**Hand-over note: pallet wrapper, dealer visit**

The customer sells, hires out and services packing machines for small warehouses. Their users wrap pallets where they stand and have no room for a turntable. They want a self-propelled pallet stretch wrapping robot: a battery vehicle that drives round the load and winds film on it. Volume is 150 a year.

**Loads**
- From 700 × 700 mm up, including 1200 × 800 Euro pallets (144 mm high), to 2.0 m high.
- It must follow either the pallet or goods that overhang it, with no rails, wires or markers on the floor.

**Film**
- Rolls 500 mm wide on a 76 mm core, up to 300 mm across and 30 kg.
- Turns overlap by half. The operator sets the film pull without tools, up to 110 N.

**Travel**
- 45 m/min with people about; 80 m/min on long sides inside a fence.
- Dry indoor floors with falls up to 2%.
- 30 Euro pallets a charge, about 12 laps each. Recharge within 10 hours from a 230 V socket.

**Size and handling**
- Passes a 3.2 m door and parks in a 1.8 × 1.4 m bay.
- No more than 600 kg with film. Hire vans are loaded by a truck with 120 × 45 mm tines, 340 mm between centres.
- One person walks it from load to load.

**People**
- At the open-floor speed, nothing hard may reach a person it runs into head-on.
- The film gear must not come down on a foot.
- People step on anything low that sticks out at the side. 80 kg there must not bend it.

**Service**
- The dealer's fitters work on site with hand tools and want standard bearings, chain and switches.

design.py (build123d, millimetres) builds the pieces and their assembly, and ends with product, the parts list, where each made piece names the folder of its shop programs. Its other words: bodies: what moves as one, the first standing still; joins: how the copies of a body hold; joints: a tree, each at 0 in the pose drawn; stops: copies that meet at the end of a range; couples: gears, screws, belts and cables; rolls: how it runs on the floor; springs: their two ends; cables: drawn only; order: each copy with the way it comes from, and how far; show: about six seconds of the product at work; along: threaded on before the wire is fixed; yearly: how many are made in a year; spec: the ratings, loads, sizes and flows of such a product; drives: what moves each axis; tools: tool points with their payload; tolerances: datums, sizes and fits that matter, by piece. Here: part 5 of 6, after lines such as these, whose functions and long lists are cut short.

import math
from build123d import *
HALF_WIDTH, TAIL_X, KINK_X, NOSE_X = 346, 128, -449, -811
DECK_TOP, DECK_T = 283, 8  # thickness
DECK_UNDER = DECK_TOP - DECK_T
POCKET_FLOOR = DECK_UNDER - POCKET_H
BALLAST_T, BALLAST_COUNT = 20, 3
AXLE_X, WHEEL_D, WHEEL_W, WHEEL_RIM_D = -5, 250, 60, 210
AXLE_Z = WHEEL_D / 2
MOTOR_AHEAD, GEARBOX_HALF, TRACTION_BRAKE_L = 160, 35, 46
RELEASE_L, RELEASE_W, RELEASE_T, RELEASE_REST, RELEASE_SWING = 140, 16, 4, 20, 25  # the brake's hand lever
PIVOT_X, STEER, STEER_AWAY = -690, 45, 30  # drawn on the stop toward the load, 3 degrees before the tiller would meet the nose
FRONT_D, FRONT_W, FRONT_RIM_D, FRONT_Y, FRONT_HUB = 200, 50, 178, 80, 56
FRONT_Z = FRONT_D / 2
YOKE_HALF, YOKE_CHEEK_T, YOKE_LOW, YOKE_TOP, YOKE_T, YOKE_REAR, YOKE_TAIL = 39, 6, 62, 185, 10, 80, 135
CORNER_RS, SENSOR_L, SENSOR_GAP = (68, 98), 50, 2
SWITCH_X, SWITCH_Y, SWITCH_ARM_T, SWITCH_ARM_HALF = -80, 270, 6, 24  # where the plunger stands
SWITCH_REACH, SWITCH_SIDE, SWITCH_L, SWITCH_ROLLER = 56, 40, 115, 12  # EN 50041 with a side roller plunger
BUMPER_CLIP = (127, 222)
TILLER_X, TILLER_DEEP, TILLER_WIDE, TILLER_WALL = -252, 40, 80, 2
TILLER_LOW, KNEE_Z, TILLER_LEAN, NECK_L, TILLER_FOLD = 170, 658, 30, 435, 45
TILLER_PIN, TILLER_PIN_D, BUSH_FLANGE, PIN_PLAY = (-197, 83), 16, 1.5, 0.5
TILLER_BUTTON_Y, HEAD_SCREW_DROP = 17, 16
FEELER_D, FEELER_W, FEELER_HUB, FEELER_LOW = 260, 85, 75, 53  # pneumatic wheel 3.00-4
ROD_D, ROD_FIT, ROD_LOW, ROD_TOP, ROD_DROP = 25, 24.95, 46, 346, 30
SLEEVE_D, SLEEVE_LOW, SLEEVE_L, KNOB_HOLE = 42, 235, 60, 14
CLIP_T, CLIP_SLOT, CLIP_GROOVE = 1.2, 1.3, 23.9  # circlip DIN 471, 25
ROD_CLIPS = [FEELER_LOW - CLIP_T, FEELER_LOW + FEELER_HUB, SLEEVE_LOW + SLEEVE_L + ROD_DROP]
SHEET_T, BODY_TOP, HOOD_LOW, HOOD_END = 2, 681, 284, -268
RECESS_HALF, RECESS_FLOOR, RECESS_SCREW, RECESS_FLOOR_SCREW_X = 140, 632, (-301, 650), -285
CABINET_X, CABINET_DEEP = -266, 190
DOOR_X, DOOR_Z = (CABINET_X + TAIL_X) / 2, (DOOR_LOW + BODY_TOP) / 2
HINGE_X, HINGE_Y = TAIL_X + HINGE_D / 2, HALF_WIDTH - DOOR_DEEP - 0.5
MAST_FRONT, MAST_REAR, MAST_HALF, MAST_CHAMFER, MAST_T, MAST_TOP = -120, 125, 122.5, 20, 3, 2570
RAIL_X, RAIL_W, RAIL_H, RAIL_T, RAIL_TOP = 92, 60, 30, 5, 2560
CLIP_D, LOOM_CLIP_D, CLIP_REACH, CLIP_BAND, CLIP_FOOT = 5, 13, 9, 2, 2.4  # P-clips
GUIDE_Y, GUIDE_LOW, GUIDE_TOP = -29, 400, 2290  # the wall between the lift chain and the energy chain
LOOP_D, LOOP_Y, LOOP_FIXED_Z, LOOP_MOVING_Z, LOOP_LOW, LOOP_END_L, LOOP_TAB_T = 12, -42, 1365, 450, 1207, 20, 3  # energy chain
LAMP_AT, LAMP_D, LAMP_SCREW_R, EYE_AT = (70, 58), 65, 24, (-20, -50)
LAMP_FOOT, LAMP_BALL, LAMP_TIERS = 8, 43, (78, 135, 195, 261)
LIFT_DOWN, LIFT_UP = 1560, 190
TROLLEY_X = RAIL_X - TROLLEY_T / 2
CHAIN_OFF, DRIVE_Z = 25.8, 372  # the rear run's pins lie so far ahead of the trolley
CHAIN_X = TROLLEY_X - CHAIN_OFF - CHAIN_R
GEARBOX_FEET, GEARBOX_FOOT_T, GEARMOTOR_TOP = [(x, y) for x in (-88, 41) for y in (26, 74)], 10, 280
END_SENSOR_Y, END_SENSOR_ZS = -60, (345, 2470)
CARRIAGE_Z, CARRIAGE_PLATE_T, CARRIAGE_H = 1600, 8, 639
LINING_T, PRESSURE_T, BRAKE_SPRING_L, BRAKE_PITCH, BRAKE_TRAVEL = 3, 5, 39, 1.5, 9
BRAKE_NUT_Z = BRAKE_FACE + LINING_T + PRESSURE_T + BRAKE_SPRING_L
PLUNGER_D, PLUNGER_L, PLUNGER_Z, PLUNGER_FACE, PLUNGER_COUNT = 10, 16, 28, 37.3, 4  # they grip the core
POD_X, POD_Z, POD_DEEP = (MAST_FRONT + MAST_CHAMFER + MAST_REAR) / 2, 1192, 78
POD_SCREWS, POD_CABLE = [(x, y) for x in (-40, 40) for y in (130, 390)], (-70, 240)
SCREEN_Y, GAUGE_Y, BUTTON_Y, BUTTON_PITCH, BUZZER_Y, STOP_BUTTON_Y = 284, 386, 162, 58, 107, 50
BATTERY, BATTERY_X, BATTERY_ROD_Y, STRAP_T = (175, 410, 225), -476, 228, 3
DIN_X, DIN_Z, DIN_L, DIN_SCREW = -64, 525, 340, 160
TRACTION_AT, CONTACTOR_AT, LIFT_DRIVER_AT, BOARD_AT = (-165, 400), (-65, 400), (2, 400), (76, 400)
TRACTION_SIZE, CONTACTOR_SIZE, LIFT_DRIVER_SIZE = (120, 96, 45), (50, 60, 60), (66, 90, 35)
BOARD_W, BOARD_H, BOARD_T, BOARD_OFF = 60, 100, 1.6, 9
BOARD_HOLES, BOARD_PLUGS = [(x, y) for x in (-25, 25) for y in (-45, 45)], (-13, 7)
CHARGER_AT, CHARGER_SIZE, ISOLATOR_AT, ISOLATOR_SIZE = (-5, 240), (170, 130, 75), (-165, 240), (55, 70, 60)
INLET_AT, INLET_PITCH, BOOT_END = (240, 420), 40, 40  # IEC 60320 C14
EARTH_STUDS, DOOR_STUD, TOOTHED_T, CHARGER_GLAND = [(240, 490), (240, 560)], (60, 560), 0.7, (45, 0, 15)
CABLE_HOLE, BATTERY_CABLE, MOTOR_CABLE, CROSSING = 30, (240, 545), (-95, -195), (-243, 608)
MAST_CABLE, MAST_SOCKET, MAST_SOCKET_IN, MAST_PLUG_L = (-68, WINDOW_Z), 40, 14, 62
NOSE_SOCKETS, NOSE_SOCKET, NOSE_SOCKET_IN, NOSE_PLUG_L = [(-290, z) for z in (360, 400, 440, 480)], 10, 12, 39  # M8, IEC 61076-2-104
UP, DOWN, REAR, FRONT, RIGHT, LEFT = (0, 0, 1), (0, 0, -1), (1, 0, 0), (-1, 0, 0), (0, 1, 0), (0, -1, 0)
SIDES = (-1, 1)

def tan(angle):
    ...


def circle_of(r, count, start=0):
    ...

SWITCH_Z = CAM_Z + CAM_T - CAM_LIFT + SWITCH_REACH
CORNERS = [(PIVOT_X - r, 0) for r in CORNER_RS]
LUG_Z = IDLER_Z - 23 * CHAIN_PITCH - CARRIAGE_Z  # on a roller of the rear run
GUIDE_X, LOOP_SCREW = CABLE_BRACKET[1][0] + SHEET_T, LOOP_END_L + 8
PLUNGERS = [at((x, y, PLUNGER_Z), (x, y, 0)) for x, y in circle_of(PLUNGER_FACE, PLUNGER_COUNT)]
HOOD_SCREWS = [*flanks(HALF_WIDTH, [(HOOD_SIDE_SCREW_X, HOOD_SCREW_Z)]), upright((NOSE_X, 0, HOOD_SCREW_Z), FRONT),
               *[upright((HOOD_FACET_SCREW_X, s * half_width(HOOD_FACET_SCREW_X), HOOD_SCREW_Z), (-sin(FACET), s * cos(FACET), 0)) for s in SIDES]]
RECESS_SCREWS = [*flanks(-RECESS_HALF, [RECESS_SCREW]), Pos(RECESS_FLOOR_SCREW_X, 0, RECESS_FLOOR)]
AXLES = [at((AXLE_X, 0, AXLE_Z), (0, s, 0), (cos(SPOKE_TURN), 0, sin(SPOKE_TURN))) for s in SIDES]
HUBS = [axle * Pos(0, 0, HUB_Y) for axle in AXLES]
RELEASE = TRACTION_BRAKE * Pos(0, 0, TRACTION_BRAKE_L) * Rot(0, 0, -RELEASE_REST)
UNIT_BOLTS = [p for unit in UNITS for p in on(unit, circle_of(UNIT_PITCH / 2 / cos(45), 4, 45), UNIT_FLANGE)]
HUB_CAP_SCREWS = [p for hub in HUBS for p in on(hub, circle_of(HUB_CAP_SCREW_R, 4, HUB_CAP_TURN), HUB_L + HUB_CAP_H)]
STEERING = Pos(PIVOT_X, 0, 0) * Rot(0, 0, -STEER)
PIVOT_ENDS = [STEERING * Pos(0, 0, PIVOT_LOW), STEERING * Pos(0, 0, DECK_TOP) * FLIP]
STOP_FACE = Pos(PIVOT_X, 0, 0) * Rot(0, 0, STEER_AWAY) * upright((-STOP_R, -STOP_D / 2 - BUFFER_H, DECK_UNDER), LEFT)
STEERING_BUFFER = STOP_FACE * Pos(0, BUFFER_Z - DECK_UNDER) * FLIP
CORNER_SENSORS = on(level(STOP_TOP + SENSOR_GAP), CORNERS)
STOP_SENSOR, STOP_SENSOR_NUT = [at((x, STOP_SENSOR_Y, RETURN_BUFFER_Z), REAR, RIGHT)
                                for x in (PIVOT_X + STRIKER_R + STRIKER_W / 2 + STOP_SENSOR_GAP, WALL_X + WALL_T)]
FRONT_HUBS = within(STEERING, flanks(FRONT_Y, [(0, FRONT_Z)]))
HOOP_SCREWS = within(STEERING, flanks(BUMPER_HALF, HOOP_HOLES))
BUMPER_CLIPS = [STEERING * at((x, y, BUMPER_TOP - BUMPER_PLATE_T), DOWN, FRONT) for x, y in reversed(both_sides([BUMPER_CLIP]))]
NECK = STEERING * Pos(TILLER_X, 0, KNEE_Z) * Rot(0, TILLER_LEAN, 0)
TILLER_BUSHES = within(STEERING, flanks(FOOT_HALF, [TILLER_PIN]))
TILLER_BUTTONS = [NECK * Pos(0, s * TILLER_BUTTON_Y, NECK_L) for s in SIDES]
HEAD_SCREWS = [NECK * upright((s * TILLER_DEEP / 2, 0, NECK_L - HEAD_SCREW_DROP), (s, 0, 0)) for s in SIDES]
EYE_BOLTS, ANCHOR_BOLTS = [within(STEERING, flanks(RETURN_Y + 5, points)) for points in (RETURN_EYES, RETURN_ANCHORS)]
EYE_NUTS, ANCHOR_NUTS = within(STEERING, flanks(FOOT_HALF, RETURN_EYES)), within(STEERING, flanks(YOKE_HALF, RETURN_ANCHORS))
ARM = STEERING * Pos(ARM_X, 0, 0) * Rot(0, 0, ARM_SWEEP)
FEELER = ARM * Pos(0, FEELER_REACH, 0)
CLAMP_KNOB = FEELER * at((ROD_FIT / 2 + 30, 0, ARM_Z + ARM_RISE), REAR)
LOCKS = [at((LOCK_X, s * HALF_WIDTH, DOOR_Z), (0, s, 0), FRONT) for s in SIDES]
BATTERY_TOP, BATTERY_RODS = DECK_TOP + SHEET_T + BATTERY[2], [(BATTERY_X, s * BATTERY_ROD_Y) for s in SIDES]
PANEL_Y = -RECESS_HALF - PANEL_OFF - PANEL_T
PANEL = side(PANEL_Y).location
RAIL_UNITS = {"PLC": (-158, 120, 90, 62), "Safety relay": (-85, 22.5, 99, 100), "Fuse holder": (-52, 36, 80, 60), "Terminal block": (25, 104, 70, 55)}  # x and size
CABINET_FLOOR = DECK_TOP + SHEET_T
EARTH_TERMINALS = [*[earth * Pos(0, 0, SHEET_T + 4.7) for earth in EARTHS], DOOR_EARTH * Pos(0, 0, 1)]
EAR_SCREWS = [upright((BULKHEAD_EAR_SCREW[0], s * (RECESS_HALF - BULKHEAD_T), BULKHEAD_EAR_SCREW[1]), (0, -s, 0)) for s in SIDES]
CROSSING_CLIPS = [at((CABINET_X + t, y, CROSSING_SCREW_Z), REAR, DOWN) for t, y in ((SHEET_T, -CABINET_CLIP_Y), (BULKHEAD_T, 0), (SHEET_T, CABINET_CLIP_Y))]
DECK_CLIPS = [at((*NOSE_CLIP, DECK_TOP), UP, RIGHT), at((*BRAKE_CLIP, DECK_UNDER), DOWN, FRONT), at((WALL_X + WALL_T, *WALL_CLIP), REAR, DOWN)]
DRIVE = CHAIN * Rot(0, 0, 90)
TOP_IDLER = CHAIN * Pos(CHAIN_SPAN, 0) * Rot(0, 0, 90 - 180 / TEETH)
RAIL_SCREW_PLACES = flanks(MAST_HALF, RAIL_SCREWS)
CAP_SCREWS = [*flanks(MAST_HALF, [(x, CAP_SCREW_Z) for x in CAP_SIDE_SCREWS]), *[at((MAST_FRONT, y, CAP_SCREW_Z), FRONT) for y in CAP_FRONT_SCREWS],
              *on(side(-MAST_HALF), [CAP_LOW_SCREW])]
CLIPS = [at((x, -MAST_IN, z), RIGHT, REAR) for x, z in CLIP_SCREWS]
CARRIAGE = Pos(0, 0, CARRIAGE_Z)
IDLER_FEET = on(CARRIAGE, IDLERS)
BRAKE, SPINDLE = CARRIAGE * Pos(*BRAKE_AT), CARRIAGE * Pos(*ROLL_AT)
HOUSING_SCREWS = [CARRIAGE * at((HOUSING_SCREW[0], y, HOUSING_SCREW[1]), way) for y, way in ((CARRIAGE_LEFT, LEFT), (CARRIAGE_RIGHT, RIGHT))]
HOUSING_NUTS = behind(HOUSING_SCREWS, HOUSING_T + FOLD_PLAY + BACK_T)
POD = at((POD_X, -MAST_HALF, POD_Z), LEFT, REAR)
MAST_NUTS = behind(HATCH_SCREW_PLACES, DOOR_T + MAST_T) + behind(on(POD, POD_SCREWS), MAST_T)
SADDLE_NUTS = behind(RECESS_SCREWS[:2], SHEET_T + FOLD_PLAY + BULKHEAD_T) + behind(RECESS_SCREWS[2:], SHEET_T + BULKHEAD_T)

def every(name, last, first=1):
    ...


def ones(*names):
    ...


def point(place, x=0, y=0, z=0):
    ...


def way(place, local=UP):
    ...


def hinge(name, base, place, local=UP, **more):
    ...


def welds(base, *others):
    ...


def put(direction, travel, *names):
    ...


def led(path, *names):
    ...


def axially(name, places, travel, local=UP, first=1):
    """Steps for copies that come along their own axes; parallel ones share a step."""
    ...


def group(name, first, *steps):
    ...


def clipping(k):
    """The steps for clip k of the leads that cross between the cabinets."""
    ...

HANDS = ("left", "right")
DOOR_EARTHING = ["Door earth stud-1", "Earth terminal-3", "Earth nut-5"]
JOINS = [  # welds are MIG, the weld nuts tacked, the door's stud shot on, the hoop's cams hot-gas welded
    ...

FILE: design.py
    *welds("Bumper plate-1", "Bumper band-1", "Spring post-2", "Striker-1", *every("Yoke cheek", 2)), *welds("Stop post-1", "Steering vane-1"),
    *welds("Bumper hoop-1", *ones("Left switch cam", "Right switch cam")), *welds("Hoop clamp-1", *every("Switch arm", 2)),
    *welds("Hoop clamp-2", *every("Switch arm", 4, 3)), *welds("Button plate-1", *every("Button plate nut", 2)),
    *welds("Tiller foot-1", "Tiller leg-1", "Fold stop bar-1", "Tiller pad-1"), *welds("Tiller neck-1", "Tiller leg-1", *every("Tiller grip", 2)),
    *welds("Arm root-1", "Arm shoe-1", "Arm ramp-1"), *welds("Arm head-1", "Arm ramp-1", "Arm cap-1", "Rod sleeve-1"),
    *welds("Hood top-1", *ones("Left hood side", "Right hood side", "Hood recess")), *welds("Hood saddle-1", "Bulkhead-1", *every("Saddle nut", 3)),
    *welds("Left cabinet-1", "Lock keeper-1", *every("Hinge pin half", 2)), *welds("Right cabinet-1", "Lock keeper-2", *every("Hinge pin half", 4, 3)),
    *welds("Door-1", *every("Hinge socket half", 2)), *welds("Door-2", "Door earth stud-1", *every("Hinge socket half", 4, 3)),
    *welds("Mast shell-1", "Mast foot-1", *every("Cable bracket", 3), *every("Mast wall nut", 6)), *welds("Cable guide-1", *every("Cable bracket", 3)),
    *welds("Mast cap-1", "Buffer post-1"), *welds("Left rail-1", *every("Sensor tab", 2)),
    *welds("Trolley plate-1", "Trolley fin-1", "Chain lug-1"), *welds("Carriage back-1", "Carriage plate-1", "Carriage lug-1", *every("Housing nut", 2)),
    *welds("Pod back-1", *every("Pod rim", 2), *every("Pod post", 5)), *welds("Pod rim-1", "Pod rim-2"),
    *[[copy, "Right cabinet-1", "press"] for copy in every("Earth stud", 2)],  # studs and standoffs are self-clinching
    *[[copy, "Deck-1", "press"] for copy in every("Mast dowel", 2)], *[[copy, "Lower core ring-1", "press"] for copy in every("Core plunger", PLUNGER_COUNT)],
    ["Inlet boot-1", "Charger inlet-1", "press"],
    *[[copy, "Left cabinet-1", "press"] for copy in every("Plate standoff", 4)], *[[copy, "Wiring plate-1", "press"] for copy in every("Board standoff", 4)],
    *[[copy, "DIN rail-1", "snap"] for copy in ones(*RAIL_UNITS)],
    *[[copy, "Tiller foot-1", "press"] for copy in every("Tiller bush", 2)], *[[copy, "Brake roller tube-1", "press"] for copy in every("Roller plug", 2)],
    *[[copy, "Spindle tube-1", "press"] for copy in ones("Lower core ring", "Upper core ring")],
    *[[f"{bearing} outer ring-{k}", f"{seat}-{(k - 1) // each + 1}", "press"] for bearing, seat, count, each in (
        ("Pivot bearing", "Pivot housing", 2, 2), ("Front bearing", "Front wheel centre", 4, 2),
        ("Idler bearing", "Idler roller", 6, 2), ("Brake bearing", "Roller plug", 2, 1)) for k in range(1, count + 1)],
    *[[f"Cable bush-{k}", wall, "press"] for k, wall in enumerate(ones("Mast cap", "Carriage back", "Trolley plate"), 1)],  # they snap in behind a lip
    ["Drag pin-1", "Spindle post-1", "press"], ["Drag disc-1", "Drag plate-1", "glue"],
    ["Screen glass-1", "Touch screen-1", "glue"], ["Brake roller cover-1", "Brake roller tube-1", "glue"], ["Brake lining-1", "Pressure plate-1", "glue"],
    ["Screen clamp-1", "Touch screen-1", "clamp"], ["Gauge clamp-1", "Battery gauge-1", "clamp"], ["Film core-1", "Lower core ring-1", "rests"],
]

TILLER_HINGE = STEERING * Pos(TILLER_PIN[0], 0, TILLER_PIN[1])
JOINTS = [
    *[hinge(f"{hand} wheel", "chassis", Pos(hub.position), LEFT) for hand, hub in zip(HANDS, HUBS)],
    hinge("brake release", "chassis", RELEASE, DOWN, range=[0, RELEASE_SWING], holds_by=ones("Brake release lever", "Traction brake")),
    hinge("steering", "chassis", PIVOT_ENDS[0], range=[0, STEER + STEER_AWAY]),
    *[hinge(f"{hand} front wheel", "steering", hub, (0, 0, -s)) for hand, hub, s in zip(HANDS, FRONT_HUBS, SIDES)],
    hinge("tiller", "steering", TILLER_HINGE, LEFT, range=[0, TILLER_FOLD]),
    {"name": "feeler height", "type": "slide", "on": "steering", "moves": "feeler height", "at": point(FEELER, z=SLEEVE_LOW), "axis": UP,
     "range": [-ROD_DROP, SLEEVE_LOW - ROD_CLIPS[1] - CLIP_T], "holds_by": ["Clamp knob-1", "Feeler rod-1"]},
    hinge("feeler wheel", "feeler height", FEELER * Pos(0, 0, FEELER_LOW)),
    *[hinge(f"{hand} lock", f"{hand} door", lock, range=[0, 90], holds_by="hand") for hand, lock in zip(HANDS, LOCKS)],
    *[hinge(f"{hand} door", "chassis", Pos(HINGE_X, s * HINGE_Y, DOOR_Z), (0, 0, -s), range=[0, 100], after={f"{hand} lock": 90}, holds_by="hand")
      for hand, s in zip(HANDS, SIDES)],
    {"name": "lift", "type": "slide", "on": "chassis", "moves": "lift", "at": [RAIL_X, 0, CARRIAGE_Z + LUG_Z], "axis": UP,
     "range": [-LIFT_DOWN, LIFT_UP]},
    hinge("lift sprocket", "chassis", DRIVE),
    hinge("top sprocket", "chassis", TOP_IDLER),
    *[hinge(f"idler {k}", "lift", foot) for k, foot in enumerate(IDLER_FEET, 1)],
    hinge("brake roller", "lift", BRAKE),
    {"name": "film tension", "type": "screw", "on": "lift", "moves": "film tension", "at": point(BRAKE, z=BRAKE_NUT_Z), "axis": DOWN,
     "pitch": BRAKE_PITCH, "range": [-720, 360 * BRAKE_TRAVEL / BRAKE_PITCH]},
    hinge("film roll", "lift", SPINDLE),
]

BACK, AHEAD, INWARD, OUTWARD = [way(STEERING, local) for local in (REAR, FRONT, RIGHT, LEFT)]
ARMWARD = way(ARM, RIGHT)
# Each weldment is welded and coated before anything is fitted to it; here the steps run on without that break
CHASSIS_STEPS = [
    {"put": ["Deck-1"]},
    put(DOWN, 80, *ones("Rear fork pocket", "Front fork pocket", "Cross wall", "Axle hanger", "Rear wall", "Stop tab")), put(DOWN, 80, "Buffer bracket-1"),
    put(DOWN, 260, *every("Axle cheek", 2)), put(DOWN, 200, *every("Arch band", 2)), put(LEFT, 150, "Left skirt-1"), put(RIGHT, 150, "Right skirt-1"),
    put(FRONT, 20, "Nose plate-1"),
    group("spring lug", ["Spring lug-1"], put(UP, 20, "Spring post-1")), put(DOWN, 200, "@spring lug"),
    put(UP, 50, "Battery tray-1", *every("Hood tab", 5)),
    put(DOWN, 100, "Pivot housing-1"), put(UP, 30, *every("Pivot screw", 4)),
    *axially("Steering buffer", [STEERING_BUFFER], 12), *axially("Buffer nut", [STOP_FACE], 10), put(UP, 30, *every("Corner sensor", 2)),
    *[put(DOWN, 20, copy) for copy in every("Sensor nut", 2)], put(RIGHT, 40, "Return buffer-1"), put(LEFT, 30, "Return buffer nut-1"),
    put(REAR, 40, "Steering stop sensor-1", "Cable clip-7"), put(REAR, 20, "Sensor nut-5"),
    put(UP, 20, *every("Mast dowel", 2), "Loom clip-4"), put(DOWN, 20, "Cable clip-6"), *axially("Deck clip screw, thread lock", DECK_CLIPS, 15),
]
TROLLEY = group("trolley", ["Trolley plate-1"], put(REAR, 20, "Trolley fin-1"), put(FRONT, 20, "Chain lug-1"),
                put(FRONT, 20, "Cable bush-3", "Energy chain end-2"), put(FRONT, 15, "Energy chain screw, thread lock-2"),
                put(LEFT, 30, *every("Slider", 2)), put(RIGHT, 30, *every("Slider", 4, 3)), put(FRONT, 40, *every("Slider screw, thread lock", 4)))

MAST = group(
    "mast", ["Mast foot-1"], put(UP, 20, "Mast shell-1"), *axially("Mast wall nut", MAST_NUTS, 10), put(RIGHT, 20, *every("Cable bracket", 3)),
    put(REAR, 150, "Cable guide-1"), put(REAR, 20, "Energy chain end-1"), put(REAR, 15, "Energy chain screw, thread lock-1"),
    put(FRONT, 10, "Energy chain nut-1"), put(LEFT, 15, *every("Clip screw, thread lock", 5)),
    *[led([(0, 9.5, 0), (250, 0, 0)], *every(name, 5)) for name in ("Cable clip", "Clip nut")],
    put(LEFT, 20, "Mast grommet-1", "Mast socket-1"), put(RIGHT, 20, "Mast socket nut-1"),
    put(UP, 25, "Trolley buffer-1"),
    group("lift drive", ones("Lift gearmotor", "Lift output shaft"), *axially("Sprocket key", [DRIVE], 10, REAR), put(LEFT, 40, "Drive sprocket-1"),
          *axially("Sprocket set screw", [DRIVE], 15, REAR)),
    put(REAR, 250, "@lift drive"), put(UP, 30, *every("Gearmotor screw", 4)),
    group("left rail", ["Left rail-1"], put(FRONT, 20, *every("Sensor tab", 2)), put(FRONT, 40, *every("Lift end sensor", 2)),
          put(FRONT, 40, *every("Sensor nut", 4, 3))),
    put(REAR, 120, "@left rail", "Right rail-1"), *axially("Rail screw", RAIL_SCREW_PLACES, 12), TROLLEY, put(UP, 1000, "@trolley"),
    group("mast head", ["Mast cap-1"], put(DOWN, 20, "Buffer post-1"), put(DOWN, 25, "Trolley buffer-2", "Cable bush-1"), put(UP, 20, "Eye bolt-1"),
          put(DOWN, 15, "Eye bolt nut-1"), put(UP, 20, *ones("Stack light base", "Green lamp", "Red lamp")),
          *[put((x, y, 0), 25, f"Stack light nut-{k}") for k, (x, y) in enumerate(circle_of(1, 3), 1)], put(DOWN, 25, *every("Stack light screw", 3)),
          put(UP, 160, *every("Tensioner screw", 2)), put(DOWN, 160, *every("Tensioner nut", 2)), put(DOWN, 40, *every("Tensioner nut", 4, 3)),
          put(DOWN, 30, "Chain tensioner-1"), put(DOWN, 20, *every("Tensioner nut", 6, 5)), put(LEFT, 20, "Top sprocket spacer-1"),
          put(LEFT, 20, *ones("Top sprocket", "Top sprocket inner ring")), put(LEFT, 70, "Top sprocket bolt-1"),
          put(RIGHT, 30, "Top sprocket nut-1")),
    put(UP, 260, "@mast head"), *axially("Mast cap screw", CAP_SCREWS, 12), {"put": ["Lift chain-1"], "in_place": "wound"},
    led([(0, 0, -230), (150, 0, 0)], *every("Chain clamp spacer", 4)), led([(0, 0, -230), (0, 45, 0), (150, 0, 0)], "Chain clamp-1"),
    put(REAR, 60, *every("Chain clamp screw, thread lock", 4)), put(FRONT, 10, "Mast hatch-1"), put(FRONT, 12, *every("Hatch screw", 2)))
MAST_STEPS = [
    MAST, put(UP, 50, "@mast"), put(UP, 25, *every("Mast screw", 2)), led([(0, 0, 25), (60, 0, 0)], *every("Mast screw", 4, 3)),
    led([(20, 0, 0), (0, -130, 0)], "Left back cover-1"), led([(20, 0, 0), (0, 130, 0)], "Right back cover-1"),
    put(REAR, 12, *every("Back cover screw", 8)),
]
DRIVE_STEPS = [
    put(DOWN, 220, *ones("Transaxle gearbox", "Traction motor", "Traction brake", "Brake release lever"), *every("Half shaft", 2)),
    put(DOWN, 30, *every("Transaxle screw", 4)),
    *[put(out, 130, f"Axle bearing housing-{k}", f"Axle bearing inner ring-{k}") for k, out in ((1, LEFT), (2, RIGHT))],
    *axially("Axle bearing bolt", UNIT_BOLTS, 30),
    *axially("Wheel key", AXLES, 10, REAR), *[put(out, 90, f"Rear wheel centre-{k}", f"Rear tyre-{k}") for k, out in ((1, LEFT), (2, RIGHT))],
    *axially("Shaft end washer", HUBS, 10), *axially("Shaft end bolt, thread lock", HUBS, 30), *axially("Hub cap", HUBS, 20),
    *axially("Hub cap screw", HUB_CAP_SCREWS, 30),
]
FRONT_END = group(
    "front end", ["Yoke top-1"], put(UP, 20, "Pivot shaft-1", "Stop post-1"), {"put": ["Front axle-1"], "from": DOWN, "travel": 10},
    put(OUTWARD, 120, "Yoke cheek-1"), put(INWARD, 120, "Yoke cheek-2"), put(AHEAD, 40, "Buffer seat-1"),
    put(BACK, 110, "Bumper plate-1"), put(BACK, 120, "Bumper band-1"), put(UP, 20, "Spring post-2", "Striker-1", "Steering vane-1"),
    group("hoop", ["Bumper hoop-1"], put(INWARD, 20, "Left switch cam-1"), put(OUTWARD, 20, "Right switch cam-1")), put(DOWN, 110, "@hoop"),
    *[step for k, inward in ((1, INWARD), (2, OUTWARD)) for step in (
          group(f"hoop clamp {k}", [f"Hoop clamp-{k}"], put(inward, 20, *every("Switch arm", 2 * k, 2 * k - 1))), put(inward, 110, f"@hoop clamp {k}"))],
    *axially("Hoop screw", HOOP_SCREWS, 20), put(AHEAD, 135, *every("Bumper switch", 2)), put(UP, 20, *every("Switch screw", 8)),
    put(UP, 20, *every("Bumper clip screw, thread lock", 2)), put(DOWN, 20, *every("Loom clip", 6, 5)), put(DOWN, 20, *every("Clip nut", 10, 9)))
TILLER = group(
    "tiller", ["Tiller foot-1"], put(BACK, 100, "Fold stop bar-1"), put(UP, 110, "Tiller leg-1"), put(BACK, 60, "Tiller pad-1"),
    put(way(NECK), 20, "Tiller neck-1"), put(OUTWARD, 20, "Tiller grip-1"), put(INWARD, 20, "Tiller grip-2"),
    *axially("Tiller bush", TILLER_BUSHES, 10),
    group("buttons", ["Button plate-1"], put(way(NECK, DOWN), 20, *every("Button plate nut", 2)), *axially("Drive button", TILLER_BUTTONS, 20),
          *axially("Drive button nut", TILLER_BUTTONS, 20, DOWN)),
    put(way(NECK), 30, "@buttons"), *axially("Button plate screw, thread lock", HEAD_SCREWS, 10))
FEELER_ARM = group(
    "feeler arm", ["Arm root-1"], put(UP, 20, "Arm shoe-1"), put(ARMWARD, 20, "Arm ramp-1"), put(ARMWARD, 20, "Arm head-1"),
    put(ARMWARD, 20, "Arm cap-1"), put(UP, 70, "Rod sleeve-1"),
    group("feeler", ["Feeler rod-1"], put(DOWN, 15, "Rod circlip-1"), put(UP, 300, *ones("Feeler bearings", "Feeler rim", "Feeler tyre")),
          put(UP, 230, "Rod circlip-2")),
    put(DOWN, 120, "@feeler"), put(UP, 30, "Rod circlip-3"), *axially("Clamp knob", [CLAMP_KNOB], 35))
STEERING_STEPS = [
    *[put(out, 30, f"Pivot bearing outer ring-{k}", f"Pivot bearing inner ring-{k}") for k, out in ((1, DOWN), (2, UP))],
    FRONT_END, put(DOWN, 130, "@front end"), put(UP, 30, "Pivot washer-1"), put(UP, 30, "Pivot locknut-1"), put(UP, 20, "Steering spring-1"),
]
TILLER_STEPS = [
    put(AHEAD, 40, "Tiller buffer-1"), TILLER, put(AHEAD, 150, "@tiller"), put(OUTWARD, 110, "Tiller pin-1"), *axially("Tiller circlip", TILLER_BUSHES, 10),
    *axially("Spring bolt nut", EYE_NUTS + ANCHOR_NUTS, 10), *axially("Tiller spring", EYE_BOLTS, 12),
    *axially("Spring eye bolt", EYE_BOLTS, 30), *axially("Spring anchor bolt", ANCHOR_BOLTS, 40),
    *[step for k, hub in enumerate(FRONT_HUBS, 1) for step in (
          group(f"front wheel {k}", [f"Front wheel centre-{k}", f"Front tyre-{k}"],
                put(way(hub, DOWN), 20, f"Front bearing outer ring-{2 * k - 1}", f"Front bearing inner ring-{2 * k - 1}"),
                put(way(hub), 50, f"Front bearing spacer-{k}"),
                put(way(hub), 20, f"Front bearing outer ring-{2 * k}", f"Front bearing inner ring-{2 * k}")),
          led([Vector(way(hub)) * 60, (0, 0, -200)], f"@front wheel {k}"), put(way(hub), 20, f"Axle cap-{k}"))],
    FEELER_ARM, put(ARMWARD, 150, "@feeler arm"), put(DOWN, 25, *every("Arm screw", 3)),
]
FILM_CARRIAGE = group(
    "carriage", ["Carriage plate-1"], put(UP, 20, "Carriage back-1"), put(FRONT, 20, "Carriage lug-1"), *axially("Housing nut", HOUSING_NUTS, 10),
    put(REAR, 20, "Cable bush-2"),
    put(UP, 15, "Brake roller spacer-1", *every("Idler spacer", 3)),
    *[step for k in (1, 2, 3) for step in (
          group(f"idler {k}", [f"Idler roller-{k}"], put(DOWN, 15, f"Idler bearing outer ring-{2 * k - 1}", f"Idler bearing inner ring-{2 * k - 1}"),
                put(UP, 650, f"Idler shaft-{k}"), put(UP, 70, f"Idler bearing outer ring-{2 * k}", f"Idler bearing inner ring-{2 * k}")),
          put(UP, 20, f"@idler {k}"))],
    group("brake roller", ["Brake roller tube-1"], put(UP, 570, "Brake roller cover-1"), put(DOWN, 25, "Roller plug-1"), put(UP, 25, "Roller plug-2"),
          put(DOWN, 20, "Brake bearing outer ring-1", "Brake bearing inner ring-1"), put(UP, 650, "Brake shaft-1"),
          put(UP, 90, "Brake bearing outer ring-2", "Brake bearing inner ring-2")),
    put(UP, 650, "@brake roller"), put(DOWN, 25, "Brake shaft screw-1", *every("Idler screw", 3)),
    group("brake shoe", ["Pressure plate-1"], put(DOWN, 10, "Brake lining-1")), put(UP, 80, "@brake shoe"), put(UP, 70, "Brake spring-1"),
    put(UP, 30, "Brake nut-1"),
    group("housing", ["Carriage housing-1"], put(RIGHT, 40, "Height photocell-1"), put(LEFT, 35, "Photocell nut-1")), put(UP, 130, "@housing"),
    put(UP, 20, *every("Idler screw", 6, 4)), *axially("Housing screw, thread lock", HOUSING_SCREWS, 12), put(UP, 25, "Brake knob-1"),
    put(UP, 10, "Spindle washer-1"), put(UP, 35, "Spindle post-1"), put(DOWN, 30, "Spindle locknut-1"), put(UP, 480, "Spindle thrust washer-1"),
    put(UP, 480, "Spindle thrust cage-1"),
    group("spindle", ["Spindle tube-1"], put(DOWN, 20, "Lower core ring-1"), put(UP, 20, "Upper core ring-1"),
          put(REAR, 12, *every("Core ring screw", 2)), *axially("Core plunger", PLUNGERS, 20)),
    put(UP, 480, "@spindle"),
    put(REAR, 30, "Drag pin-1"), group("drag shoe", ["Drag plate-1"], put(DOWN, 10, "Drag disc-1")), put(UP, 70, "@drag shoe"),
    put(UP, 60, "Drag spring-1"), put(UP, 30, "Spindle washer-2"), put(UP, 30, "Spindle locknut-2"))
CARRIAGE_STEPS = [FILM_CARRIAGE, put(REAR, 50, "@carriage"), put(LEFT, 20, *every("Carriage bolt, thread lock", 3))]
POD_STEPS = [
    group("pod", ["Pod back-1"], put(LEFT, 20, *every("Pod post", 5)), put(REAR, 120, "Pod rim-1"), put(FRONT, 120, "Pod rim-2")),
    put(LEFT, 20, "@pod"), put(LEFT, 90, *every("Pod back screw", 4)),
    group("pod face", ["Pod face-1"], put(LEFT, 40, *ones("Touch screen", "Screen glass")),
          put(LEFT, 40, "Battery gauge-1", "Stop disc-1", *every("Legend plate", 2)),
          put(LEFT, 25, *ones("Start button", "Reset button", "Key switch", "Buzzer", "Emergency stop button")),
          put(RIGHT, 40, "Screen clamp-1", "Gauge clamp-1", "Stop contact block-1", *every("Contact block", 4))),
    put(LEFT, 60, "@pod face"), put(LEFT, 12, *every("Pod face screw", 5)),
]
BODY_STEPS = [
    group("bulkhead", ["Bulkhead-1"], put(FRONT, 20, "Hood saddle-1"), *axially("Saddle nut", SADDLE_NUTS, 10), *clipping(2)), put(UP, 400, "@bulkhead"),
    put(UP, 15, *every("Bulkhead screw", 2)),
    group("left cabinet", ["Left cabinet-1"], put(LEFT, 20, "Lock keeper-1"), put(REAR, 20, *every("Hinge pin half", 2)),
          put(RIGHT, 20, *every("Plate standoff", 4), "Cabinet grommet-3"), put(FRONT, 15, "Cabinet grommet-1", *every("Nose socket", 3), "Tiller socket-1"),
          led([(30, 0, 0), (0, -60, 0)], *every("Nose socket nut", 4)), *clipping(1)),
    group("right cabinet", ["Right cabinet-1"], put(RIGHT, 20, "Lock keeper-2"), put(REAR, 20, *every("Hinge pin half", 4, 3)), *clipping(3),
          put(FRONT, 10, "Cabinet grommet-2"), put(LEFT, 10, "Cabinet grommet-4"), put(REAR, 30, "Charger inlet-1"), put(REAR, 10, *every("Inlet screw", 2)),
          led([(-30, 0, 0), (0, 130, 0)], *every("Inlet nut", 2)), put(FRONT, 25, "Inlet boot-1"), put(REAR, 20, *every("Earth stud", 2)),
          put(FRONT, 20, *every("Earth nut", 2)), put(FRONT, 20, *every("Earth terminal", 2)), put(FRONT, 20, *every("Earth nut", 4, 3))),
    put(LEFT, 220, "@left cabinet"), put(RIGHT, 220, "@right cabinet"), put(DOWN, 20, "Deck grommet-1"),
    *axially("Bulkhead ear screw, thread lock", EAR_SCREWS, 15), *axially("Bulkhead ear nut", EAR_SCREWS, 15, DOWN),
    *[led([(0, 0, 15), (0, y, 0)], *every(name, last, last - 3)) for name in ("Earthing washer", "Cabinet screw") for y, last in ((-200, 4), (200, 8))],
    led([(0, 0, 10), (0, 200, 0)], "Charger-1", "Isolator-1"), led([(0, 0, 100), (0, 200, 0)], *every("Charger screw", 4)),
    group("control gear", ["Wiring plate-1"], put(RIGHT, 15, *every("Board standoff", 4)),
          put(LEFT, 20, *ones("DIN rail", "Traction controller", "Main contactor", "Lift controller", "Interface board")),
          put(LEFT, 12, *every("Control gear screw, thread lock", 8), *every("Board screw", 4)), put(LEFT, 20, *ones(*RAIL_UNITS))),
    put(LEFT, 200, "@control gear"), put(LEFT, 15, *every("Wiring plate screw", 4)), put(LEFT, 40, "Mast plug-1"),
    *[put(UP, 40, copy) for copy in every("Ballast plate", BALLAST_COUNT)], put(UP, 80, *every("Ballast bolt", 2)),
    *[led([(0, 0, 40), (0, -600, 0)], copy) for copy in every("Battery", 2)],
    put(UP, 15, *every("Battery rod", 2)), put(UP, 250, *every("Battery nut", 2)), put(UP, 30, "Battery strap-1"),
    put(UP, 20, *every("Battery nut", 4, 3)), put(FRONT, 15, *every("Nose plug", 3), "Tiller plug-1"),
    group("hood", ["Hood top-1"], put(LEFT, 20, "Left hood side-1"), put(RIGHT, 20, "Right hood side-1"), put(REAR, 300, "Hood recess-1")),
    put(UP, 400, "@hood"),
    *axially("Hood screw", HOOD_SCREWS, 12), *axially("Recess screw", RECESS_SCREWS, 10),
    *[step for k, (lock, out) in enumerate(zip(LOCKS, (LEFT, RIGHT)), 1) for step in (
          group(f"door {k}", [f"Door-{k}"], put(REAR, 20, *every("Hinge socket half", 2 * k, 2 * k - 1)),
                put(out, 30, f"Lock barrel-{k}", f"Lock plug-{k}"),
                *[put(way(lock, DOWN), 25, f"{name}-{k}") for name in ("Lock nut", "Lock cam", "Lock cam screw, thread lock")],
                *[put(LEFT, 20, copy) for copy in DOOR_EARTHING if out == RIGHT]),
          led([(0, 0, 35), (0, 60 * out[1], 0)], f"@door {k}"))],
    put(UP, 10, *every("Hinge screw, thread lock", 4)),
]


def cable(d, *points, finish="black rubber"):
    """A lead with rounded corners; a name among the points is the body that carries those after it."""
    body, path = "chassis", []
    for p in points:
        if isinstance(p, str):
            body = p
        else:
            path.append((body, Vector(p)))
    ways = [(b - a).normalized() for (_, a), (_, b) in zip(path, path[1:])]
    through = [(*path[0], ways[0])]
    for (body, p), a, b in zip(path[1:], ways, ways[1:]):
        back = 3.5 * d * tan(a.get_angle(b) / 2)
        through += [(body, p - a * back, a), (body, p + b * back, b)] if back > 0.1 else [(body, p, a)]
    return {"d": d, "finish": finish, "through": [[body, list(p), list(along)] for body, p, along in [*through, (*path[-1], ways[-1])]]}


def laid(place, *points):
    return [point(place, *p) for p in points]


def stud(centre, size, studs, k):
    return (centre[0] + size[0] * ((k + 0.5) / studs - 0.5), centre[1] + size[1] / 2 - 12, size[2] + 6)


def clamp(name, row, along):
    """A screw terminal in the upper (1) or lower (-1) row of a unit on the rail."""
    x, _, h, deep = RAIL_UNITS[name]
    return (x + along, DIN_Z + row * 0.4 * h, 0.65 * deep)


def out_to(terminal, lane):
    """From a terminal on the wiring plate out to the depth at which its lead runs."""
    return laid(PANEL, terminal, (*terminal[:2], lane))


def plug(k, row, lane):
    x, z, depth = BOARD_AT[0] + BOARD_PLUGS[k], BOARD_AT[1] + row * (BOARD_H / 2 - 3), BOARD_OFF + 4
    return laid(PANEL, (x, z, depth), (x, z + row * 25, depth), (x, z + row * 25, lane))


def jumper(d, start, end, lane, **more):
    return cable(d, *out_to(start, lane), *out_to(end, lane)[::-1], **more)


def pole(k, y):
    """Place k of the bundle at the mast's connector."""
    x, z, _ = Vector(*MAST_CABLE) + Vector(*[*circle_of(11, 7), (0, 0)][k])
    return (x, y, z)


def to_mast(d, k, start):
    """A lead from the wiring plate to the mast's plug."""
    return cable(d, *start, pole(k, start[-1][1]), pole(k, -MAST_HALF - MAST_PLUG_L))


def in_mast(k, y):
    return [pole(k, MAST_SOCKET_IN - MAST_HALF), pole(k, y)]


def in_clip(clip, d, run, dx=0, dz=0):
    """A straight run through a clip of size d, so far off its middle."""
    return laid(clip, *[(dx - d / 2 - CLIP_REACH, y, dz + d / 2 + CLIP_BAND) for y in (-run / 2, run / 2)])


def clipped(k):
    """A lead rises through clip k on the mast's wall."""
    return in_clip(CLIPS[k], CLIP_D, -80)


def crossing(rise, start, end):
    """From y = start in the right cabinet to y = end in the left, through three clips and two grommets."""
    right, middle, left = [in_clip(clip, LOOM_CLIP_D, -40, -rise) for clip in reversed(CROSSING_CLIPS)]
    x, z = CROSSING[0] - 6, CROSSING[1] + rise
    return [(right[0][0], start, z), right[1], (x, RECESS_HALF + 15, z), (x, RECESS_HALF - 15, z), *middle, (x, 15 - RECESS_HALF, z),
            (x, -RECESS_HALF - 15, z), left[0], (left[1][0], end, z)]


def into_nose(dy, dz, lane):
    """From the left cabinet through its front grommet."""
    y, z = dy - BATTERY_CABLE[0], dz + BATTERY_CABLE[1]
    return [(CABINET_X + 80, PANEL_Y - lane, z), (CABINET_X + 25, y, z), (CABINET_X - 30, y, z)]


def to_nose(d, k):
    """A lead from the terminal block to socket k in the cabinet's front wall."""
    y, z = NOSE_SOCKETS[k]
    return cable(d, *out_to(clamp("Terminal block", -1, 46 - 8 * k), PANEL_Y - y), (CABINET_X + 60, y, z), (CABINET_X + NOSE_SOCKET_IN, y, z))


def in_nose(k, x, y):
    """From plug k along the deck, through its clip, to a place above the ballast."""
    plug_y, z = NOSE_SOCKETS[k]
    return [(CABINET_X - NOSE_PLUG_L, plug_y, z), (CABINET_X - NOSE_PLUG_L - 40, plug_y, z), *in_clip(DECK_CLIPS[0], LOOM_CLIP_D, 80, *circle_of(3.6, 4, 45)[k]),
            (PIVOT_X + 40, -BATTERY_ROD_Y, 380 + 8 * k), (x, y, 380 + 8 * k)]


def to_stop_sensor(terminal, lane):
    """Down through the deck's grommet, forward under the rear fork pocket, and along the cross wall through its clip."""
    clip, x, y, top = in_clip(DECK_CLIPS[2], CLIP_D, 80), MOTOR_CABLE[0] - 7, MOTOR_CABLE[1] + 5, DECK_TOP + 78
    return [*out_to(terminal, lane), point(PANEL, terminal[0], top, lane), (x, y, top), (x, y, DECK_UNDER - 15), (x - 18, y, POCKET_FLOOR + 15),
            (x - 18, y, clip[0][2]), *clip, *laid(STOP_SENSOR, (-60, 0, SENSOR_L + 25), (0, 0, SENSOR_L + 25), (0, 0, SENSOR_L))]


def from_switch(k, rise):
    """A lead from a bumper switch's gland through its clip."""
    y, z, clip = SIDES[k] * SWITCH_Y, SWITCH_Z - SWITCH_SIDE / 2 + rise, in_clip(BUMPER_CLIPS[k], LOOM_CLIP_D, -44 * SIDES[k], dz=-rise)
    return [*laid(STEERING, (SWITCH_X + SWITCH_L, y, z), (SWITCH_LANE, y, z)), *clip]


POLE_X, POLE_Y, POLE_Z = BATTERY[0] / 2 + 55, 170, BATTERY_TOP + 10
TRACTION, CONTACTOR, LIFT_DRIVER = [[stud(centre, size, studs, k) for k in range(studs)] for centre, size, studs in (
    (TRACTION_AT, TRACTION_SIZE, 4), (CONTACTOR_AT, CONTACTOR_SIZE, 2), (LIFT_DRIVER_AT, LIFT_DRIVER_SIZE, 4))]
SWITCH_LANE = BUMPER_CLIP[0] + LOOM_CLIP_D / 2 + CLIP_REACH
ISOLATOR, CHARGER = [[Vector(stud(centre, size, studs, k)) + (0, 0, CABINET_FLOOR) for k in range(studs)]
                     for centre, size, studs in ((ISOLATOR_AT, ISOLATOR_SIZE, 2), (CHARGER_AT, CHARGER_SIZE, 3))]
GLAND = Vector(*CHARGER_AT, CABINET_FLOOR + CHARGER_SIZE[2]) + CHARGER_GLAND
POD_HOLE, RED_LEAD = (POD_X + POD_CABLE[0], POD_Z + POD_CABLE[1]), "red rubber"
SENSOR_END_X, LOOP_XS = TROLLEY_X - SENSOR_GAP - SENSOR_L, (GUIDE_X + SHEET_T + LOOP_D / 2, TROLLEY_X - LOOP_D / 2)

# Electrics. Rails: 24 V from two 12 V 120 Ah batteries in series, through the isolator and its 125 A fuse (16 mm2) to the contactor. From the contactor's
# input a 5 A fuse and the key switch feed the control rail (PLC, safety relay, touch panel, gauge, interface board, sensors): with the key off nothing draws
# current. The contactor's output feeds the traction controller and, by a 20 A fuse, the lift controller.
# Charger: 230 V 3 A from the inlet, under a boot and through a gland; its 15 A go to the isolator's battery side and to the battery's minus, so it charges
# with the machine isolated. The inlet's earth has its own stud; a second stud bonds the door, and serrated washers bond the cabinets to the deck.
# Traction motor, 42 A rated and 140 A peak (60 and 200 N m at the axle): traction controller, two 16 mm2 leads. Its brake, 1.2 A, with a varistor across
# the coil: that controller's brake output, through contact 2 of the safety relay. Lift motor, 11 A rated and 25 A peak, and its brake, 0.5 A: lift
# controller. Its Hall encoder shares their cable as far as the mast's plug; from there the PLC's lead feeds it and takes both channels to the PLC's two
# counting inputs, which give the carriage's height from the lower end sensor. Stack light and buzzer: interface board, each by its own lead.
# Stop circuit: the stop button and both bumper switches lie in series on the safety relay's two channels, each with two positively opened NC contacts. The
# relay's contact 1 drops the contactor, contact 2 opens the traction brake's coil and contact 3 takes the enable from both controllers, all without the
# PLC. The reset button goes to the relay's own reset terminals, through the contactor's mirror contact, so a welded contactor bars the next start.
# A hit of 30 mm and 35 N on the hoop's crown moves each groove 4 mm from under its roller and parts the contacts (45 mm, if it glances off a corner); from
# there to the end of the hoop's travel they stay open, with 1.5 mm of the plunger's stroke to spare. The hoop's bending is no joint here
# Backing off: while the tiller's back button is held, two of its contacts bridge the bumper switches, but not the stop button, so that the relay can be
# reset; the third breaks the controller's forward input and asks the PLC for creep speed backward. Without power the brake's hand lever lets the machine be
# pushed; its microswitch, in the brake's cable, inhibits the traction controller.
# Speed: the traction controller holds travel to 50 m/min unless its full-speed input is fed, through the key's third position (for a fenced track) and the
# outer corner sensor. The PLC limits its own demand likewise by both sensors. Each sensor closes only over the vane, so one that is out of its gap or off
# its lead reads "corner". The PLC stops if the outer one is closed while the inner is open, or differs from the controller's status, and gives full speed
# only once both have switched.
# Laps: the PLC counts a corner when either sensor opens, and no other in the next 900 mm, which it works out from speed and time. Round a pallet the
# wheels never come straight, and the inner sensor counts; after a long side they turn in less far, and the outer one does.
# Feeler interlock: a feeler that is off the load, or has passed abeam of the pivot, lets the spring put the steering on its stop, where the striker opens
# the stop sensor; no corner turns it so far. The PLC starts a cycle only while that sensor is closed, and brakes and ends the cycle when it opens, so on
# the stop only the tiller's buttons move the machine. Off its lead the sensor reads "on the stop". It is set to its gap with the steering on the stop, and
# after each power-up the PLC must have seen it open once.
# The PLC's other 14 inputs, by the terminal block (37 of its 40 ways in use): both corner sensors, stop sensor, end sensors, photocell, tiller buttons,
# start, the key's third position, the traction controller's status, the gauge's low-voltage contact, the charger's inhibit and the safety relay's NC
# contact. While the machine stands, the carriage goes down its last 150 mm only at creep speed and while the start button, on the mast, is held.
# The mast comes off at one plug, the tiller, bumper and corner leads at one each. An energy chain feeds the carriage, behind a
# wall that parts it from the lift chain; its links are drawn as one round cable
CABLES = [
    cable(8, (BATTERY_X - POLE_X + 10, -POLE_Y, POLE_Z), (BATTERY_X - 95, -POLE_Y, POLE_Z), (BATTERY_X - 50, -POLE_Y, POLE_Z + 22),
          (BATTERY_X + 50, -POLE_Y, POLE_Z + 22), (BATTERY_X + 95, -POLE_Y, POLE_Z), (BATTERY_X + POLE_X - 10, -POLE_Y, POLE_Z)),
    cable(8, (BATTERY_X + POLE_X, POLE_Y + 10, POLE_Z), (BATTERY_X + POLE_X, BATTERY_CABLE[0], BATTERY_CABLE[1]), (ISOLATOR[0].X, *BATTERY_CABLE),
          ISOLATOR[0], finish=RED_LEAD),
    cable(8, ISOLATOR[1], ISOLATOR[1] + (0, 0, 150), *crossing(-2.2, ISOLATOR[1].Y + 20, PANEL_Y - 158), *out_to(CONTACTOR[0], 158)[::-1], finish=RED_LEAD),
    cable(8, *out_to(TRACTION[0], 110), point(PANEL, CABINET_X + 70, BATTERY_CABLE[1], 110), *into_nose(5, 0, 110)[1:],
          (BATTERY_X + 90, -POLE_Y - 30, POLE_Z + 40), (BATTERY_X - POLE_X + 40, 0, POLE_Z + 40), (BATTERY_X - POLE_X, POLE_Y - 60, POLE_Z),
          (BATTERY_X - POLE_X, POLE_Y - 10, POLE_Z)),
    jumper(8, CONTACTOR[1], TRACTION[3], 100, finish=RED_LEAD),
    *[cable(8, *out_to(TRACTION[k], 95), point(PANEL, TRACTION[k][0], DECK_TOP + 80, 95), (MOTOR_CABLE[0] + dx, MOTOR_CABLE[1] - 4, DECK_TOP + 25),
            (MOTOR_CABLE[0] + dx, MOTOR_CABLE[1] - 4, POCKET_FLOOR + 25), (MOTOR_CABLE[0] + dx, -160, AXLE_Z + 60),
            (MOTOR_CABLE[0] + dx, -160, AXLE_Z + 22))
      for k, dx in ((1, -5), (2, 5))],
    cable(5, *out_to(clamp("Safety relay", -1, 0), 128), point(PANEL, MOTOR_CABLE[0] + 20, DECK_TOP + 70, 128),
          (MOTOR_CABLE[0], MOTOR_CABLE[1] + 7, DECK_TOP + 45), (MOTOR_CABLE[0], MOTOR_CABLE[1] + 7, DECK_UNDER - 22),
          (MOTOR_CABLE[0], -MAST_HALF, DECK_UNDER - 22), *in_clip(DECK_CLIPS[1], CLIP_D, 50), (MOTOR_CABLE[0], 62, DECK_UNDER - 22),
          (MOTOR_CABLE[0], 62, AXLE_Z), (AXLE_X - MOTOR_AHEAD + 47, 62, AXLE_Z)),
    jumper(4, clamp("Safety relay", 1, -5), (TRACTION_AT[0] + 30, TRACTION_AT[1] - 20, TRACTION_SIZE[2]), 124),
    jumper(3, clamp("Safety relay", 1, 5), (LIFT_DRIVER_AT[0], LIFT_DRIVER_AT[1] - 20, LIFT_DRIVER_SIZE[2]), 146),
    cable(7, (TAIL_X - 20, *INLET_AT), (GLAND.X, *INLET_AT), GLAND),
    cable(3, *[(TAIL_X - x, INLET_AT[0], INLET_AT[1] + z) for x, z in ((20, 7), (55, 7), (55, 35))],
          *laid(EARTH_TERMINALS[0], (35, 0, 2.2), (11.5, 0, 2.2)), finish="green rubber"),
    cable(3, *laid(EARTH_TERMINALS[1], (11.5, 0, 2.2), (40, 0, 2.2), (55, -70, 15)), "right door",
          *laid(EARTH_TERMINALS[2], (35, -70, 15), (35, 0, 2.2), (11.5, 0, 2.2)), finish="green rubber"),
    cable(4, CHARGER[0], CHARGER[0] + (0, 0, 30), (ISOLATOR[0].X, ISOLATOR[0].Y + 35, CHARGER[0].Z + 30), ISOLATOR[0] + (0, 35, -2),
          ISOLATOR[0] + (0, 5, -2), finish=RED_LEAD),
    cable(4, CHARGER[1], (CHARGER[1].X, CHARGER[1].Y, BATTERY_CABLE[1]),
          *[(x, BATTERY_CABLE[0] + 8, BATTERY_CABLE[1]) for x in (CABINET_X + 40, BATTERY_X - 90)],
          (BATTERY_X - POLE_X, POLE_Y + 45, POLE_Z), (BATTERY_X - POLE_X, POLE_Y + 10, POLE_Z)),
    cable(4, CHARGER[2], (CHARGER[2].X, CHARGER[2].Y, CROSSING[1] + 4), *crossing(4, CHARGER[2].Y, PANEL_Y - 140),
          *out_to(clamp("Terminal block", 1, -44), 140)[::-1]),
    jumper(4, CONTACTOR[0], clamp("Fuse holder", -1, -9), 86, finish=RED_LEAD),
    jumper(4, CONTACTOR[1], clamp("Fuse holder", -1, 9), 86, finish=RED_LEAD),
    jumper(4, clamp("Fuse holder", 1, 9), LIFT_DRIVER[0], 76, finish=RED_LEAD), jumper(4, TRACTION[0], LIFT_DRIVER[1], 114),
    jumper(3, clamp("Fuse holder", 1, -9), clamp("Terminal block", 1, -36), 68, finish=RED_LEAD),
    jumper(4, LIFT_DRIVER[1], clamp("Terminal block", -1, -12), 62),
    jumper(7, clamp("Terminal block", -1, -2), clamp("PLC", -1, 45), 150),
    jumper(4, clamp("Terminal block", -1, -20), clamp("Safety relay", -1, 8), 108),
    jumper(4, clamp("Safety relay", -1, -8), (CONTACTOR_AT[0], CONTACTOR_AT[1] - 15, CONTACTOR_SIZE[2]), 120),
    jumper(4, clamp("PLC", -1, -10), (TRACTION_AT[0], TRACTION_AT[1] - 20, TRACTION_SIZE[2]), 72),
    jumper(4, clamp("PLC", -1, 20), (*LIFT_DRIVER_AT, LIFT_DRIVER_SIZE[2]), 134),
    cable(4, *plug(0, 1, 56), *out_to(clamp("Terminal block", -1, 12), 56)[::-1]),
    cable(4, *plug(1, 1, 142), *out_to(clamp("PLC", -1, 32), 142)[::-1]),
    jumper(4, clamp("Terminal block", -1, -36), (TRACTION_AT[0] - 30, TRACTION_AT[1] - 20, TRACTION_SIZE[2]), 140),
    to_nose(4, 0), to_nose(4, 1), to_nose(5, 2), to_nose(5, 3),

    cable(5, *in_nose(3, PIVOT_X - 3, 0), "steering",
          *laid(STEERING, (-3, 0, DECK_UNDER - 40), (-3, 0, YOKE_TOP - 40), (-130, 0, YOKE_TOP - 40)), "tiller",
          *laid(STEERING, (TILLER_PIN[0], 0, TILLER_PIN[1] + 22), (TILLER_X - 6, 0, TILLER_PIN[1] + 22), (TILLER_X - 6, 0, KNEE_Z)),
          *laid(NECK, (0, 0, NECK_L - 120), (0, -TILLER_BUTTON_Y, NECK_L - 50), (0, -TILLER_BUTTON_Y, NECK_L - 16))),
    cable(3, "tiller",
          *laid(NECK, (4, -TILLER_BUTTON_Y, NECK_L - 16), (4, -TILLER_BUTTON_Y, NECK_L - 32), (4, TILLER_BUTTON_Y, NECK_L - 32),
                (4, TILLER_BUTTON_Y, NECK_L - 16))),
    cable(5, *in_nose(2, PIVOT_X + 3, 0), "steering",
          *laid(STEERING, (3, 0, DECK_UNDER - 40), (3, 0, YOKE_TOP - 40), (70, 0, YOKE_TOP - 40), (110, 0, FRONT_Z + 8), (SWITCH_LANE + 5, 0, FRONT_Z + 8),
                (SWITCH_LANE + 5, -FRONT_Y, FRONT_Z + 8)), *from_switch(0, -2.8)[::-1]),
    cable(5, "steering", *from_switch(0, 2.8), *from_switch(1, 2.8)[::-1]),
    *[cable(4, *in_nose(k, *CORNERS[k]), point(sensor, z=SENSOR_L)) for k, sensor in enumerate(CORNER_SENSORS)],
    cable(4, *to_stop_sensor(clamp("Terminal block", -1, -44), 90)),
    to_mast(7, 7, out_to(LIFT_DRIVER[3], 130)), to_mast(6, 2, out_to(clamp("PLC", 1, 30), 112)),
    to_mast(7, 4, out_to(clamp("Terminal block", 1, -26), 121)), to_mast(4, 1, plug(0, -1, 160)), to_mast(5, 3, plug(1, -1, 152)),
    *[to_mast(4, k, out_to(clamp("Terminal block", 1, along), lane)) for k, along, lane in ((5, -10, 70), (6, 0, 78), (0, 10, 86))],
    cable(7, *in_mast(7, -50), (CHAIN_X - 40, 56, DRIVE_Z + GEARMOTOR_TOP + 80), (CHAIN_X - 40, 56, DRIVE_Z + GEARMOTOR_TOP)),
    cable(6, *in_mast(2, -87), (POD_HOLE[0], -87, POD_HOLE[1] + 5), point(POD, POD_CABLE[0], POD_CABLE[1] + 5, POD_DEEP - 32)),
    cable(4, *in_mast(1, -94), (POD_HOLE[0] - 7, -98, POD_HOLE[1] - 2),
          *laid(POD, (POD_CABLE[0] - 7, POD_CABLE[1] - 2, 17), (0, BUZZER_Y, 17), (0, BUZZER_Y, POD_DEEP - 45))),
    cable(7, *in_mast(4, -78), (POD_HOLE[0] + 3, -78, POD_HOLE[1] - 5),
          *laid(POD, (POD_CABLE[0] + 3, POD_CABLE[1] - 5, 27), (-BUTTON_PITCH, BUTTON_Y + 19, POD_DEEP - 20))),
    *[cable(4, *laid(POD, (*a, POD_DEEP - 20), (*b, POD_DEEP - 20)))
      for a, b in (((14.75 - BUTTON_PITCH, BUTTON_Y), (-14.75, BUTTON_Y)), ((14.75, BUTTON_Y), (BUTTON_PITCH - 14.75, BUTTON_Y)),
                   ((0, BUTTON_Y - 19), (0, BUZZER_Y + 19)), ((0, BUZZER_Y - 19), (0, STOP_BUTTON_Y + 19)))],
    cable(3, *laid(POD, (BUTTON_PITCH, BUTTON_Y + 19, 37), (BUTTON_PITCH, GAUGE_Y, 37), (0, GAUGE_Y, 37), (0, GAUGE_Y, POD_DEEP - 28))),
    cable(5, *in_mast(3, -90), *clipped(0), (*clipped(0)[1][:2], POD_HOLE[1] + 100), *clipped(2), *clipped(3), (-55, -105, GUIDE_TOP),
          (-55, -100, MAST_TOP - 40), (-55, LAMP_AT[1], MAST_TOP - 40), (*LAMP_AT, MAST_TOP - 40), (*LAMP_AT, MAST_TOP + LAMP_TIERS[0])),
    cable(4, *in_mast(5, END_SENSOR_Y), (pole(5, 0)[0], END_SENSOR_Y, END_SENSOR_ZS[0]), (SENSOR_END_X, END_SENSOR_Y, END_SENSOR_ZS[0])),
    cable(5, *in_mast(0, -90), (-27, -104, 800), (-27, -104, 2000), *clipped(4), (-27, -104, END_SENSOR_ZS[1]),
          (0, END_SENSOR_Y, END_SENSOR_ZS[1]), (SENSOR_END_X, END_SENSOR_Y, END_SENSOR_ZS[1])),
    cable(5, *in_mast(6, -82), (-30, -110, 680), (40, -110, 800), *clipped(1), (20, -80, LOOP_FIXED_Z + 90),
          *[(LOOP_XS[0] + 3, LOOP_Y, LOOP_FIXED_Z + z) for z in (90, LOOP_END_L)]),
    cable(LOOP_D, (LOOP_XS[0], LOOP_Y, LOOP_FIXED_Z), *[(x, LOOP_Y, LOOP_LOW) for x in LOOP_XS], "lift", point(CARRIAGE, LOOP_XS[1], LOOP_Y, LOOP_MOVING_Z),
          finish="black plastic"),
